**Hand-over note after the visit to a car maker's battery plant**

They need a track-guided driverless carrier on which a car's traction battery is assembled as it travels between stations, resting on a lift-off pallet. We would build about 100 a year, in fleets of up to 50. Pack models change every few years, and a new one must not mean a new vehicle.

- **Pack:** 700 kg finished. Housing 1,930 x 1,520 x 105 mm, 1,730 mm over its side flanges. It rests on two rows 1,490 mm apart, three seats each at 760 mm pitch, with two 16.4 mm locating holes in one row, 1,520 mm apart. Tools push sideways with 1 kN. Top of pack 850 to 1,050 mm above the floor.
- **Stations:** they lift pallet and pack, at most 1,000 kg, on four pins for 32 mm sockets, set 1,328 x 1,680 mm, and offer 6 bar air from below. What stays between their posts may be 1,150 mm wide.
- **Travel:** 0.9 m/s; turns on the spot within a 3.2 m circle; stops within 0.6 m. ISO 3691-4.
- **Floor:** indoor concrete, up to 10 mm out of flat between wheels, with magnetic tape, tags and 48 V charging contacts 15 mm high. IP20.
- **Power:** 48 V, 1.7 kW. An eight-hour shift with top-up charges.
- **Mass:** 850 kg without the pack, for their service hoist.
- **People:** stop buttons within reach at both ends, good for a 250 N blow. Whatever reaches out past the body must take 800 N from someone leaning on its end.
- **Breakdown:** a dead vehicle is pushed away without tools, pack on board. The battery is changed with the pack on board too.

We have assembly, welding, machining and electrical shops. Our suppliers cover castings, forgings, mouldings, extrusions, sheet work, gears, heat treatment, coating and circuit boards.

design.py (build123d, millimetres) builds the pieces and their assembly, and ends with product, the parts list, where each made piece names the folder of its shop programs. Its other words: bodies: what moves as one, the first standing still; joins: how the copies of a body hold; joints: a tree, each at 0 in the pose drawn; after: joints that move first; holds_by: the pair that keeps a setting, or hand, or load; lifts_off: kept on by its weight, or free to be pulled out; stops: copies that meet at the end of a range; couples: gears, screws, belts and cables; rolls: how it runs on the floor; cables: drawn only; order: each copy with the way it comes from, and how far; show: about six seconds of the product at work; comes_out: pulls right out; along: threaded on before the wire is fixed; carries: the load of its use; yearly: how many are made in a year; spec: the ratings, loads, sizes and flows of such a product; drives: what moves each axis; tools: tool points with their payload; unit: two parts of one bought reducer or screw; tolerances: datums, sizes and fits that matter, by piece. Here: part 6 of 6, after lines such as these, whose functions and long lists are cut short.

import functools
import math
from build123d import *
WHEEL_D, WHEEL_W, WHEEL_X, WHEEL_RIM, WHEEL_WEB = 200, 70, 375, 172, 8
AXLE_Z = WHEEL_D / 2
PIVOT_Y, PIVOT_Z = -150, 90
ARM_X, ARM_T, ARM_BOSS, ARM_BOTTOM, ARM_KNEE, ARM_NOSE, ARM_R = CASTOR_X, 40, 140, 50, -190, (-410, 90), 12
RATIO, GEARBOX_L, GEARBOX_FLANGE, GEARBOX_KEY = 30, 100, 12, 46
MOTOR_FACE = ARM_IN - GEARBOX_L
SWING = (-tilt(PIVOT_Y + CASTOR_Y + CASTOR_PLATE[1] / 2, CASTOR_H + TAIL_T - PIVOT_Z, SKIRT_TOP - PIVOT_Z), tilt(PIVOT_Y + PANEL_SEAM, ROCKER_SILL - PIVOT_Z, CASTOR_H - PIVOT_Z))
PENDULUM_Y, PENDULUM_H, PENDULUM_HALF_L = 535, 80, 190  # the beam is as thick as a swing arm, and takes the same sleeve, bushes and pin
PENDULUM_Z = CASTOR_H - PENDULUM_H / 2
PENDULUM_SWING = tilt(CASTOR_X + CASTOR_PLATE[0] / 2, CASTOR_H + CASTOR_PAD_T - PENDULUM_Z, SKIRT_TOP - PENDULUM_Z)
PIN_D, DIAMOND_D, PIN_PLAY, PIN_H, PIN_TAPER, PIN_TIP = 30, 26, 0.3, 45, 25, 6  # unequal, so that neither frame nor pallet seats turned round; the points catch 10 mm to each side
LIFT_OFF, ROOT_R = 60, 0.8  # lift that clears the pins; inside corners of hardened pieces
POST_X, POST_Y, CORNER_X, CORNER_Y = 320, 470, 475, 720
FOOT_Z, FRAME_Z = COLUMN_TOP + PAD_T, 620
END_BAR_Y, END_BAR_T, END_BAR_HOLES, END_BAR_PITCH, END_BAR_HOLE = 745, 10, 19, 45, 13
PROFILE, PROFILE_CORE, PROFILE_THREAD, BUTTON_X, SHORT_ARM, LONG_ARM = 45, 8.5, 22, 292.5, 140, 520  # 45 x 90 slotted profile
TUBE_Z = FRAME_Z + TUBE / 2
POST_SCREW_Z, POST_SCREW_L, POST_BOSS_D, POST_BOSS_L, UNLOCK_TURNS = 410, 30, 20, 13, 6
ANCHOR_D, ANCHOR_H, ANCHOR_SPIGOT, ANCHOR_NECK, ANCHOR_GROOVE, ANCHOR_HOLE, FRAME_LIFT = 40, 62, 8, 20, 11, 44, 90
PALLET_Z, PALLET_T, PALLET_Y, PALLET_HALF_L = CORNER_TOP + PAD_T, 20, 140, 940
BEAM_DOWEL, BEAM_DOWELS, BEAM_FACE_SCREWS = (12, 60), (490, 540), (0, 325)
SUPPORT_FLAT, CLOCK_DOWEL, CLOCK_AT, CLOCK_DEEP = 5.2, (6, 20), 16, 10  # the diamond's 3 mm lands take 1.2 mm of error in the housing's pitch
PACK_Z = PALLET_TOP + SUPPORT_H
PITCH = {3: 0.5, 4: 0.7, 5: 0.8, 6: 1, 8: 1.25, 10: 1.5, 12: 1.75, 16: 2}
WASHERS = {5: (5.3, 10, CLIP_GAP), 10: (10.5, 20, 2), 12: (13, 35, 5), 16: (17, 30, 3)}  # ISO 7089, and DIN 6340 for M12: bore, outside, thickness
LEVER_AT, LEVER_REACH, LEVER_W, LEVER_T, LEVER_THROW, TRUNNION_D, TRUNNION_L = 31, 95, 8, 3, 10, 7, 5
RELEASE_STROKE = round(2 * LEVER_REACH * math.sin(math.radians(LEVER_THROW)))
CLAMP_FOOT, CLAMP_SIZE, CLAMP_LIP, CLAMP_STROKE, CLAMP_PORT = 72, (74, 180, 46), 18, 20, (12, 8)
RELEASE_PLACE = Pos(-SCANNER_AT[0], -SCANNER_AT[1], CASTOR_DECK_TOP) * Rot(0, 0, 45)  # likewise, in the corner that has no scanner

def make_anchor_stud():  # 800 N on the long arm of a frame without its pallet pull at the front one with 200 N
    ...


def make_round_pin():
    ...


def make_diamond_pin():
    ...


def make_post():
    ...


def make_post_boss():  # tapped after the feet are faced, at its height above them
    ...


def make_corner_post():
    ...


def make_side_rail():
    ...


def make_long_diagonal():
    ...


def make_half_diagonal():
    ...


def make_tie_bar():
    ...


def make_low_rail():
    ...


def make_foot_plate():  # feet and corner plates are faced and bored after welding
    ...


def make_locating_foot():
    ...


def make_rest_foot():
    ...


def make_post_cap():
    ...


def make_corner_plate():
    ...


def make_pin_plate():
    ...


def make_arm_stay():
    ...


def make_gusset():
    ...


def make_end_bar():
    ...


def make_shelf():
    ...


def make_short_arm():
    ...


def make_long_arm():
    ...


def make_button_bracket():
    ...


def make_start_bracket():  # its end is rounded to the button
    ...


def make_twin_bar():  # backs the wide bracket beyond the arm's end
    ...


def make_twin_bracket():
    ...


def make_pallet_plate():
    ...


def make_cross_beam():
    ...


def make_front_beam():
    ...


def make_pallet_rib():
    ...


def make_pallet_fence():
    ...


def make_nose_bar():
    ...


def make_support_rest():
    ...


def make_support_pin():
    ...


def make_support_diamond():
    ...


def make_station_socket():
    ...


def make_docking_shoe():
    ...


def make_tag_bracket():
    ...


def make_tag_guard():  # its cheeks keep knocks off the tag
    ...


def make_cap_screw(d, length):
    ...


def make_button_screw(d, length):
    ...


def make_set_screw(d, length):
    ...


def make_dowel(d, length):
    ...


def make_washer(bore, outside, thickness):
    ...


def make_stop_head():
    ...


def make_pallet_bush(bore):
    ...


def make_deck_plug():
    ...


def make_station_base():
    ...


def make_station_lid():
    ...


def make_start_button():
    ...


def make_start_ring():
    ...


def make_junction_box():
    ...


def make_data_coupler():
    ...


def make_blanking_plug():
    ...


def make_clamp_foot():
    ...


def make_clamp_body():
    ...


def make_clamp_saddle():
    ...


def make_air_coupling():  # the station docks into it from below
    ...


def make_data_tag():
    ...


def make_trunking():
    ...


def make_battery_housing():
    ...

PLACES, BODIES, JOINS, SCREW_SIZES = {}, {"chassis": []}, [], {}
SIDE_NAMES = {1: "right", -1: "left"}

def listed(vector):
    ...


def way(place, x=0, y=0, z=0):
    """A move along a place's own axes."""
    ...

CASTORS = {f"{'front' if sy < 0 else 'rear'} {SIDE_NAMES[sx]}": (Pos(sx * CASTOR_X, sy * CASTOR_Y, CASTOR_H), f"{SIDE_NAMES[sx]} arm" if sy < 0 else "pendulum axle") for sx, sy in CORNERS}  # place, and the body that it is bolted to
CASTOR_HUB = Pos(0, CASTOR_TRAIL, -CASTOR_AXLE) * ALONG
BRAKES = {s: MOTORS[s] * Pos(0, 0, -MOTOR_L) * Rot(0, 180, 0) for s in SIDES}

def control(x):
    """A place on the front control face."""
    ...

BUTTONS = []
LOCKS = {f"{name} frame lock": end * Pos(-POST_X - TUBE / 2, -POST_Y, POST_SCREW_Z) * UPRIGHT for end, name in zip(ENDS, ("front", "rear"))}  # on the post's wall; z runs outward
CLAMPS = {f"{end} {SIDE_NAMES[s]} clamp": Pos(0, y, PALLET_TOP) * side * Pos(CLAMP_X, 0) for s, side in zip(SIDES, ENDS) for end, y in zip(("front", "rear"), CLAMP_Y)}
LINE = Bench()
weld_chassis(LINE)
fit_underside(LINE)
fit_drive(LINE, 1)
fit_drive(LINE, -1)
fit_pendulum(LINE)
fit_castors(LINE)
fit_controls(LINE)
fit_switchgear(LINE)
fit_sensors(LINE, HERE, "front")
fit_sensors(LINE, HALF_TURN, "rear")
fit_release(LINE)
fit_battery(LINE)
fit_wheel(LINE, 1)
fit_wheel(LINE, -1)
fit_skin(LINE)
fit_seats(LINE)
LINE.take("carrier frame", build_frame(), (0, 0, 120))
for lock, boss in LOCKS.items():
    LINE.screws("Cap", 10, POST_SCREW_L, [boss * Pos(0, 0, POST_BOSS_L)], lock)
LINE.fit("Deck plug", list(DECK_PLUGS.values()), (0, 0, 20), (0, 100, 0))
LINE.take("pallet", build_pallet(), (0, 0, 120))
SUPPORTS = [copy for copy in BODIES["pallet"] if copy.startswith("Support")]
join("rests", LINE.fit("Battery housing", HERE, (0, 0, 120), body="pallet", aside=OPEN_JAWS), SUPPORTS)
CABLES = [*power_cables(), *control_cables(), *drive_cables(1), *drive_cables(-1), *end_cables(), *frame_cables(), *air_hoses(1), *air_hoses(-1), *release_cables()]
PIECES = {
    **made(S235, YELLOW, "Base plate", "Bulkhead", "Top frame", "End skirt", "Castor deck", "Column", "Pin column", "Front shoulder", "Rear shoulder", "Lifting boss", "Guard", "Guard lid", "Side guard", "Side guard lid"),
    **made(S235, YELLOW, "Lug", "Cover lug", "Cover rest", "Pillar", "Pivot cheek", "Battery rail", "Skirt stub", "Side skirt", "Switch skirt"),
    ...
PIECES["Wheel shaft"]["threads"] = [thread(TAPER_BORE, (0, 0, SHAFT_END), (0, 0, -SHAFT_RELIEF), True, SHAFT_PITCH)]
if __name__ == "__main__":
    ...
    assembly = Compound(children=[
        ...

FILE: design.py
        *[place * make_anchor_stud() for place in PLACES["Anchor stud"]],  # Anchor stud
        *[place * make_round_pin() for place in PLACES["Round pin"]],  # Round pin
        *[place * make_diamond_pin() for place in PLACES["Diamond pin"]],  # Diamond pin
        *[place * make_foot_plate() for place in PLACES["Foot plate"]],  # Foot plate
        *[place * make_locating_foot() for place in PLACES["Locating foot"]],  # Locating foot
        *[place * make_rest_foot() for place in PLACES["Rest foot"]],  # Rest foot
        *[place * make_post_boss() for place in PLACES["Post boss"]],  # Post boss
        *[place * make_post() for place in PLACES["Post"]],  # Post
        *[place * make_low_rail() for place in PLACES["Low rail"]],  # Low rail
        *[place * make_tie_bar() for place in PLACES["Tie bar"]],  # Tie bar
        *[place * make_post_cap() for place in PLACES["Post cap"]],  # Post cap
        *[place * make_long_diagonal() for place in PLACES["Long diagonal"]],  # Long diagonal
        *[place * make_half_diagonal() for place in PLACES["Half diagonal"]],  # Half diagonal
        *[place * make_gusset() for place in PLACES["Gusset"]],  # Gusset
        *[place * make_side_rail() for place in PLACES["Side rail"]],  # Side rail
        *[place * make_corner_post() for place in PLACES["Corner post"]],  # Corner post
        *[place * make_end_bar() for place in PLACES["End bar"]],  # End bar
        *[place * make_corner_plate() for place in PLACES["Corner plate"]],  # Corner plate
        *[place * make_pin_plate() for place in PLACES["Pin plate"]],  # Pin plate
        *[place * make_arm_stay() for place in PLACES["Arm stay"]],  # Arm stay
        *[place * make_shelf() for place in PLACES["Shelf"]],  # Shelf
        *[place * make_junction_box() for place in PLACES["Junction box"]],  # Junction box
        *[place * make_data_coupler() for place in PLACES["Data coupler"]],  # Data coupler
        *[place * make_short_arm() for place in PLACES["Short arm"]],  # Short arm
        *[place * make_washer(*WASHERS[10]) for place in PLACES["Washer M10"]],  # Washer M10
        *[place * make_button_bracket() for place in PLACES["Button bracket"]],  # Button bracket
        *[place * make_station_base() for place in PLACES["Station base"]],  # Station base
        *[place * make_station_lid() for place in PLACES["Station lid"]],  # Station lid
        *[place * make_stop_head() for place in PLACES["Station head"]],  # Station head
        *[place * make_start_button() for place in PLACES["Start button"]],  # Start button
        *[place * make_start_ring() for place in PLACES["Start ring"]],  # Start ring
        *[place * make_long_arm() for place in PLACES["Long arm"]],  # Long arm
        *[place * make_twin_bracket() for place in PLACES["Twin bracket"]],  # Twin bracket
        *[place * make_twin_bar() for place in PLACES["Twin bar"]],  # Twin bar
        *[place * make_start_bracket() for place in PLACES["Start bracket"]],  # Start bracket
        *[place * make_deck_plug() for place in PLACES["Deck plug"]],  # Deck plug
        *[place * make_pallet_plate() for place in PLACES["Pallet plate"]],  # Pallet plate
        *[place * make_front_beam() for place in PLACES["Front beam"]],  # Front beam
        *[place * make_cross_beam() for place in PLACES["Cross beam"]],  # Cross beam
        *[place * make_dowel(*BEAM_DOWEL) for place in PLACES["Beam dowel"]],  # Beam dowel
        *[place * make_pallet_bush(PIN_D) for place in PLACES["Front bush"]],  # Front bush
        *[place * make_pallet_bush(DIAMOND_D) for place in PLACES["Rear bush"]],  # Rear bush
        *[place * make_pallet_rib() for place in PLACES["Pallet rib"]],  # Pallet rib
        *[place * make_pallet_fence() for place in PLACES["Pallet fence"]],  # Pallet fence
        *[place * make_nose_bar() for place in PLACES["Nose bar"]],  # Nose bar
        *[place * make_support_pin() for place in PLACES["Support pin"]],  # Support pin
        *[place * make_support_diamond() for place in PLACES["Support diamond"]],  # Support diamond
        *[place * make_support_rest() for place in PLACES["Support rest"]],  # Support rest
        *[place * make_dowel(*CLOCK_DOWEL) for place in PLACES["Clock dowel"]],  # Clock dowel
        *[place * make_washer(*WASHERS[12]) for place in PLACES["Washer M12"]],  # Washer M12
        *[place * make_station_socket() for place in PLACES["Station socket"]],  # Station socket
        *[place * make_docking_shoe() for place in PLACES["Docking shoe"]],  # Docking shoe
        *[place * make_clamp_foot() for place in PLACES["Clamp foot"]],  # Clamp foot
        *[place * make_clamp_body() for place in PLACES["Clamp body"]],  # Clamp body
        *[place * make_clamp_saddle() for place in PLACES["Clamp saddle"]],  # Clamp saddle
        *[place * make_blanking_plug() for place in PLACES["Blanking plug"]],  # Blanking plug
        *[place * make_air_coupling() for place in PLACES["Air coupling"]],  # Air coupling
        *[place * make_tag_bracket() for place in PLACES["Tag bracket"]],  # Tag bracket
        *[place * make_tag_guard() for place in PLACES["Tag guard"]],  # Tag guard
        *[place * make_data_tag() for place in PLACES["Data tag"]],  # Data tag
        *[place * make_trunking() for place in PLACES["Trunking"]],  # Trunking
        *[place * make_battery_housing() for place in PLACES["Battery housing"]],  # Battery housing
        *[place * make_button_screw(4, 6) for place in PLACES["Button screw M4x6"]],  # Button screw M4x6
        *[place * make_button_screw(4, 8) for place in PLACES["Button screw M4x8"]],  # Button screw M4x8
        *[place * make_button_screw(4, 10) for place in PLACES["Button screw M4x10"]],  # Button screw M4x10
        *[place * make_button_screw(4, 14) for place in PLACES["Button screw M4x14"]],  # Button screw M4x14
        *[place * make_button_screw(5, 8) for place in PLACES["Button screw M5x8"]],  # Button screw M5x8
        *[place * make_button_screw(5, 10) for place in PLACES["Button screw M5x10"]],  # Button screw M5x10
        *[place * make_button_screw(5, 12) for place in PLACES["Button screw M5x12"]],  # Button screw M5x12
        *[place * make_button_screw(5, 20) for place in PLACES["Button screw M5x20"]],  # Button screw M5x20
        *[place * make_button_screw(6, 12) for place in PLACES["Button screw M6x12"]],  # Button screw M6x12
        *[place * make_button_screw(6, 16) for place in PLACES["Button screw M6x16"]],  # Button screw M6x16
        *[place * make_button_screw(8, 16) for place in PLACES["Button screw M8x16"]],  # Button screw M8x16
        *[place * make_button_screw(10, 20) for place in PLACES["Button screw M10x20"]],  # Button screw M10x20
        *[place * make_button_screw(10, 30) for place in PLACES["Button screw M10x30"]],  # Button screw M10x30
        *[place * make_cap_screw(3, 6) for place in PLACES["Cap screw M3x6"]],  # Cap screw M3x6
        *[place * make_cap_screw(3, 10) for place in PLACES["Cap screw M3x10"]],  # Cap screw M3x10
        *[place * make_cap_screw(4, 10) for place in PLACES["Cap screw M4x10"]],  # Cap screw M4x10
        *[place * make_cap_screw(4, 16) for place in PLACES["Cap screw M4x16"]],  # Cap screw M4x16
        *[place * make_cap_screw(4, 25) for place in PLACES["Cap screw M4x25"]],  # Cap screw M4x25
        *[place * make_cap_screw(4, 30) for place in PLACES["Cap screw M4x30"]],  # Cap screw M4x30
        *[place * make_cap_screw(4, 55) for place in PLACES["Cap screw M4x55"]],  # Cap screw M4x55
        *[place * make_cap_screw(5, 12) for place in PLACES["Cap screw M5x12"]],  # Cap screw M5x12
        *[place * make_cap_screw(5, 30) for place in PLACES["Cap screw M5x30"]],  # Cap screw M5x30
        *[place * make_cap_screw(6, 12) for place in PLACES["Cap screw M6x12"]],  # Cap screw M6x12
        *[place * make_cap_screw(6, 16) for place in PLACES["Cap screw M6x16"]],  # Cap screw M6x16
        *[place * make_cap_screw(6, 20) for place in PLACES["Cap screw M6x20"]],  # Cap screw M6x20
        *[place * make_button_screw(8, 20) for place in PLACES["Button screw M8x20"]],  # Button screw M8x20
        *[place * make_cap_screw(8, 20) for place in PLACES["Cap screw M8x20"]],  # Cap screw M8x20
        *[place * make_cap_screw(8, 30) for place in PLACES["Cap screw M8x30"]],  # Cap screw M8x30
        *[place * make_cap_screw(8, 35) for place in PLACES["Cap screw M8x35"]],  # Cap screw M8x35
        *[place * make_cap_screw(8, 60) for place in PLACES["Cap screw M8x60"]],  # Cap screw M8x60
        *[place * make_cap_screw(8, 70) for place in PLACES["Cap screw M8x70"]],  # Cap screw M8x70
        *[place * make_cap_screw(10, 20) for place in PLACES["Cap screw M10x20"]],  # Cap screw M10x20
        *[place * make_cap_screw(10, 25) for place in PLACES["Cap screw M10x25"]],  # Cap screw M10x25
        *[place * make_cap_screw(10, 30) for place in PLACES["Cap screw M10x30"]],  # Cap screw M10x30
        *[place * make_cap_screw(10, 70) for place in PLACES["Cap screw M10x70"]],  # Cap screw M10x70
        *[place * make_cap_screw(10, 90) for place in PLACES["Cap screw M10x90"]],  # Cap screw M10x90
        *[place * make_cap_screw(12, 30) for place in PLACES["Cap screw M12x30"]],  # Cap screw M12x30
        *[place * make_cap_screw(12, 35) for place in PLACES["Cap screw M12x35"]],  # Cap screw M12x35
        *[place * make_set_screw(3, 5) for place in PLACES["Set screw M3x5"]],  # Set screw M3x5
    ])

PAYLOAD = 700
product = {
    "name": "Battery pack carrier AGV",
    "yearly": 100,
    "pieces": PIECES,
    "bodies": BODIES,
    "joins": JOINS,
    # The dowel holes are drilled and reamed 12 H7 through beam and plate on the bolted pallet; its plates and beams then stay together as a set
    "tolerances": {"together": [["Pallet plate", "Front beam"], ["Pallet plate", "Cross beam"]]},
    "joints": [
        *[joint for s, side in SIDE_NAMES.items() for joint in (
            {"name": f"{side} suspension", "type": "hinge", "on": "chassis", "moves": f"{side} arm", "at": [s * ARM_X, PIVOT_Y, PIVOT_Z], "axis": [1, 0, 0], "range": listed(SWING), "holds_by": "load"},
            {"name": f"{side} wheel", "type": "hinge", "on": f"{side} arm", "moves": f"{side} wheel", "at": [s * WHEEL_X, 0, AXLE_Z], "axis": [1, 0, 0]},
            {"name": f"{side} rotor", "type": "hinge", "on": f"{side} arm", "moves": f"{side} rotor", "at": [s * MOTOR_FACE, 0, AXLE_Z], "axis": [1, 0, 0]})],
        {"name": "brake release", "type": "slide", "on": "chassis", "moves": "release handle", "at": listed(RELEASE_PLACE.position), "axis": [0, 0, -1], "range": [0, RELEASE_STROKE], "holds_by": ["Release handle-1", "Release guide-1"]},
        *[{"name": f"{side} brake lever", "type": "hinge", "on": f"{side} arm", "moves": f"{side} brake lever", "at": listed((BRAKES[s] * Pos(0, 0, LEVER_AT)).position), "axis": listed(way(BRAKES[s], x=1)), "range": [0, LEVER_THROW]}
          for s, side in SIDE_NAMES.items()],
        {"name": "pendulum axle", "type": "hinge", "on": "chassis", "moves": "pendulum axle", "at": [0, PENDULUM_Y, PENDULUM_Z], "axis": [0, 1, 0], "range": listed((-PENDULUM_SWING, PENDULUM_SWING)), "holds_by": "load"},
        *[joint for name, (place, body) in CASTORS.items() for joint in (
            {"name": f"{name} swivel", "type": "hinge", "on": body, "moves": f"{name} swivel", "at": listed(place.position), "axis": [0, 0, 1]},
            {"name": f"{name} castor", "type": "hinge", "on": f"{name} swivel", "moves": f"{name} castor", "at": listed((place * CASTOR_HUB).position), "axis": [1, 0, 0]})],
        # A station lifts the pallet by its four sockets; the frame comes off by crane once its two screws are backed out of the studs and its two plugs are pulled
        {"name": "frame off", "type": "slide", "on": "chassis", "moves": "carrier frame", "at": [POST_X, -POST_Y, FOOT_Z], "axis": [0, 0, 1], "range": [0, FRAME_LIFT], "lifts_off": True, "comes_out": True,
         "after": dict.fromkeys(LOCKS, 360 * UNLOCK_TURNS)},
        *[{"name": lock, "type": "screw", "on": "carrier frame", "moves": lock, "at": listed(boss.position), "axis": listed(way(boss, z=1)), "pitch": PITCH[10], "range": [0, 360 * (POST_SCREW_L / PITCH[10] + 1)], "comes_out": True} for lock, boss in LOCKS.items()],
        {"name": "pallet off", "type": "slide", "on": "carrier frame", "moves": "pallet", "at": [CORNER_X, -CORNER_Y, PALLET_Z], "axis": [0, 0, 1], "range": [0, LIFT_OFF], "lifts_off": True, "comes_out": True},
        *[{"name": jaw, "type": "slide", "on": "pallet", "moves": jaw, "at": listed((place * Pos(0, 0, CLAMP_FOOT)).position), "axis": listed(way(place, x=1)), "range": [0, CLAMP_STROKE], "holds_by": [f"Clamp body-{k}", f"Clamp foot-{k}"]}
          for k, (jaw, place) in enumerate(CLAMPS.items(), 1)],
    ],
    "stops": [*[{"joint": f"{side} suspension", "at": at, "between": [f"Castor bracket-{k}", stop]} for k, side in enumerate(SIDE_NAMES.values(), 1) for at, stop in zip(listed(SWING), ("Castor deck-1", "Bulkhead-1"))],
              *[{"joint": "pendulum axle", "at": at, "between": [f"Castor pad-{k}", "Castor deck-2"]} for k, at in enumerate(listed((-PENDULUM_SWING, PENDULUM_SWING)), 1)],
              *[{"joint": "brake release", "at": at, "between": ["Release handle-1", "Release guide-1"]} for at in (0, RELEASE_STROKE)],
              *[{"joint": lock, "at": 0, "between": [*BODIES[lock], f"Post boss-{k}"]} for k, lock in enumerate(LOCKS, 1)],
              *[{"joint": jaw, "at": at, "between": [f"Clamp body-{k}", stop]} for k, jaw in enumerate(CLAMPS, 1) for at, stop in ((0, "Battery housing-1"), (CLAMP_STROKE, f"Clamp foot-{k}"))]],
    "couples": [couple for k, side in enumerate(SIDE_NAMES.values(), 1) for couple in (
        {"follows": f"{side} rotor", "drive": f"{side} wheel", "ratio": RATIO, "between": [f"Gearbox input-{k}", f"Gearbox output-{k}"], "unit": True},
        {"follows": f"{side} brake lever", "drive": "brake release", "ratio": LEVER_THROW / RELEASE_STROKE, "cable": True})],
    # The chassis stands on three pivots, so within their swing a twisted floor shifts no load: laden, a wheel bears 3.2 kN, and 2.8 while it brakes backward, when a rear castor bears 3.6 of its 5.9 kN
    # Empty it bears 1.8 kN, and the front castors keep 0.4 kN each under the brakes
    "drives": [{"joint": f"{side} wheel", "by": [f"Motor stator-{k}", f"Motor rotor-{k}"], "rated": 65, "peak": 130, "speed": 600, "brake": True} for k, side in enumerate(SIDE_NAMES.values(), 1)],
    "rolls": {"along": [0, -1, 0], "wheels": [*[[f"{side} wheel", f"Wheel tread-{k}"] for k, side in enumerate(SIDE_NAMES.values(), 1)], *[[f"{name} castor", f"Castor wheels-{k}"] for k, name in enumerate(CASTORS, 1)]]},
    "tools": [{"on": "Cross beam-1", "at": [0, PALLET_Y, PACK_Z], "payload_kg": PAYLOAD}],
    "carries": [{"on": SUPPORTS, "newtons": round(PAYLOAD * 9.81)}],
    # Rails
    #   48 V, 38 A rated, 76 A peak: four gel blocks > battery plug > 80 A fuse > isolator (its knob is in the right skirt) > main contactor > terminal row, on 16 mm2; the minus lead goes from the plug to the terminal row
    #   48 V, 2.4 A: the precharge unit lies across the main contactor, and fills the amplifiers' capacitors for a second before that closes
    #   48 V, 18 A charging: collector > charge contactor > 80 A fuse > battery, on 16 mm2; a flat battery is charged through its own plug
    #   the charge lead joins ahead of the isolator, so opening that parts every load from battery and charger alike, and the charge contactor drops out with the 24 V
    #   24 V, 10 A: isolator > a 10 A terminal of the row > converter > controllers, I/O block, wireless client, both amplifiers' logic (grey cables) and output board (2.4 A, fused 4 A)
    # Drivers and inputs
    #   motors, 19 A rated, 38 A peak: one amplifier each (20 A, 45 A peak), by an orange 4 x 4 mm2 cable; resolvers: the same amplifier, by a green cable
    #   brakes, 0.83 A: output board, by a black cable each, with a 22 V clamp; they are fed through two contacts of the safety controller in series, each with its own yellow cable and read-back
    #   ring encoders: safety controller, by a yellow cable each; it compares them with the resolvers' speed, which the amplifiers report
    #   scanners, the covers' stop buttons and the key switch: safety controller, by two-channel yellow cables; each cover's leads pass one plug
    #   the frame's stop buttons: junction boxes > left deck plug > safety controller; start buttons and data coupler: right deck plug > I/O block
    #   a scanner or stop button starts a monitored stop on the motors (SS1, 1.2 m/s2); at standstill, or as soon as the ramp is missed, the torque is cut (yellow cables) and the brakes close
    #   a stop button then drops the main contactor too; a scanner doesn't
    #   the key has three positions: off (it stops the converter), run, and push (brakes lifted, torque off); without supply the brakes are lifted by the T-handle under the front left corner (33 mm, 50 N)
    #   the levers' switches: safety controller, by a yellow cable each; while either is open the torque stays off and the sounder calls, and each start tries both brakes against their motors
    #   tape sensors, tag reader and display: vehicle controller; keypad and precharge relay: I/O block; antenna: wireless client; amplifiers and output board: violet bus cables
    #   four lamps, sounder and the charge contactor's coil: output board, by a black cable each
    #   side clamps: a station's air, through each wing's coupling and the blue hoses
    "cables": CABLES,
    "order": LINE.steps,
    "show": [
        {"light": True, "seconds": 0.2},
        {"move": {"roll": 900}, "seconds": 1.8},
        {"move": {"pallet off": LIFT_OFF}, "seconds": 0.5},
        {"move": {jaw: CLAMP_STROKE for jaw in CLAMPS}, "seconds": 0.4},
        {"move": {jaw: 0 for jaw in CLAMPS}, "seconds": 0.4},
        {"move": {"pallet off": 0}, "seconds": 0.5},
        {"move": {"roll": 770, **{f"{name} swivel": 180 for name in CASTORS}}, "seconds": 0.7},
        {"move": {"roll": -130}, "seconds": 1.6},
        {"move": {"roll": 0, **{f"{name} swivel": 0 for name in CASTORS}}, "seconds": 0.7},
    ],
    "spec": {"grams": 700000, "volts": 48, "watts": 1700, "ip": 20,
             "loads": [*[{"on": copy, "newtons": 250, "way": listed(way(place, z=-1))} for copy, place in (("Stop button head-1", control(0)), ("Station head-1", BUTTONS[0]), ("Station head-2", BUTTONS[2]))],
                       {"on": "Long arm-1", "newtons": 800, "way": [0, 0, -1], "at": [BUTTON_X, END_BAR_Y + LONG_ARM, TUBE_Z + PROFILE / 2]}]},
}
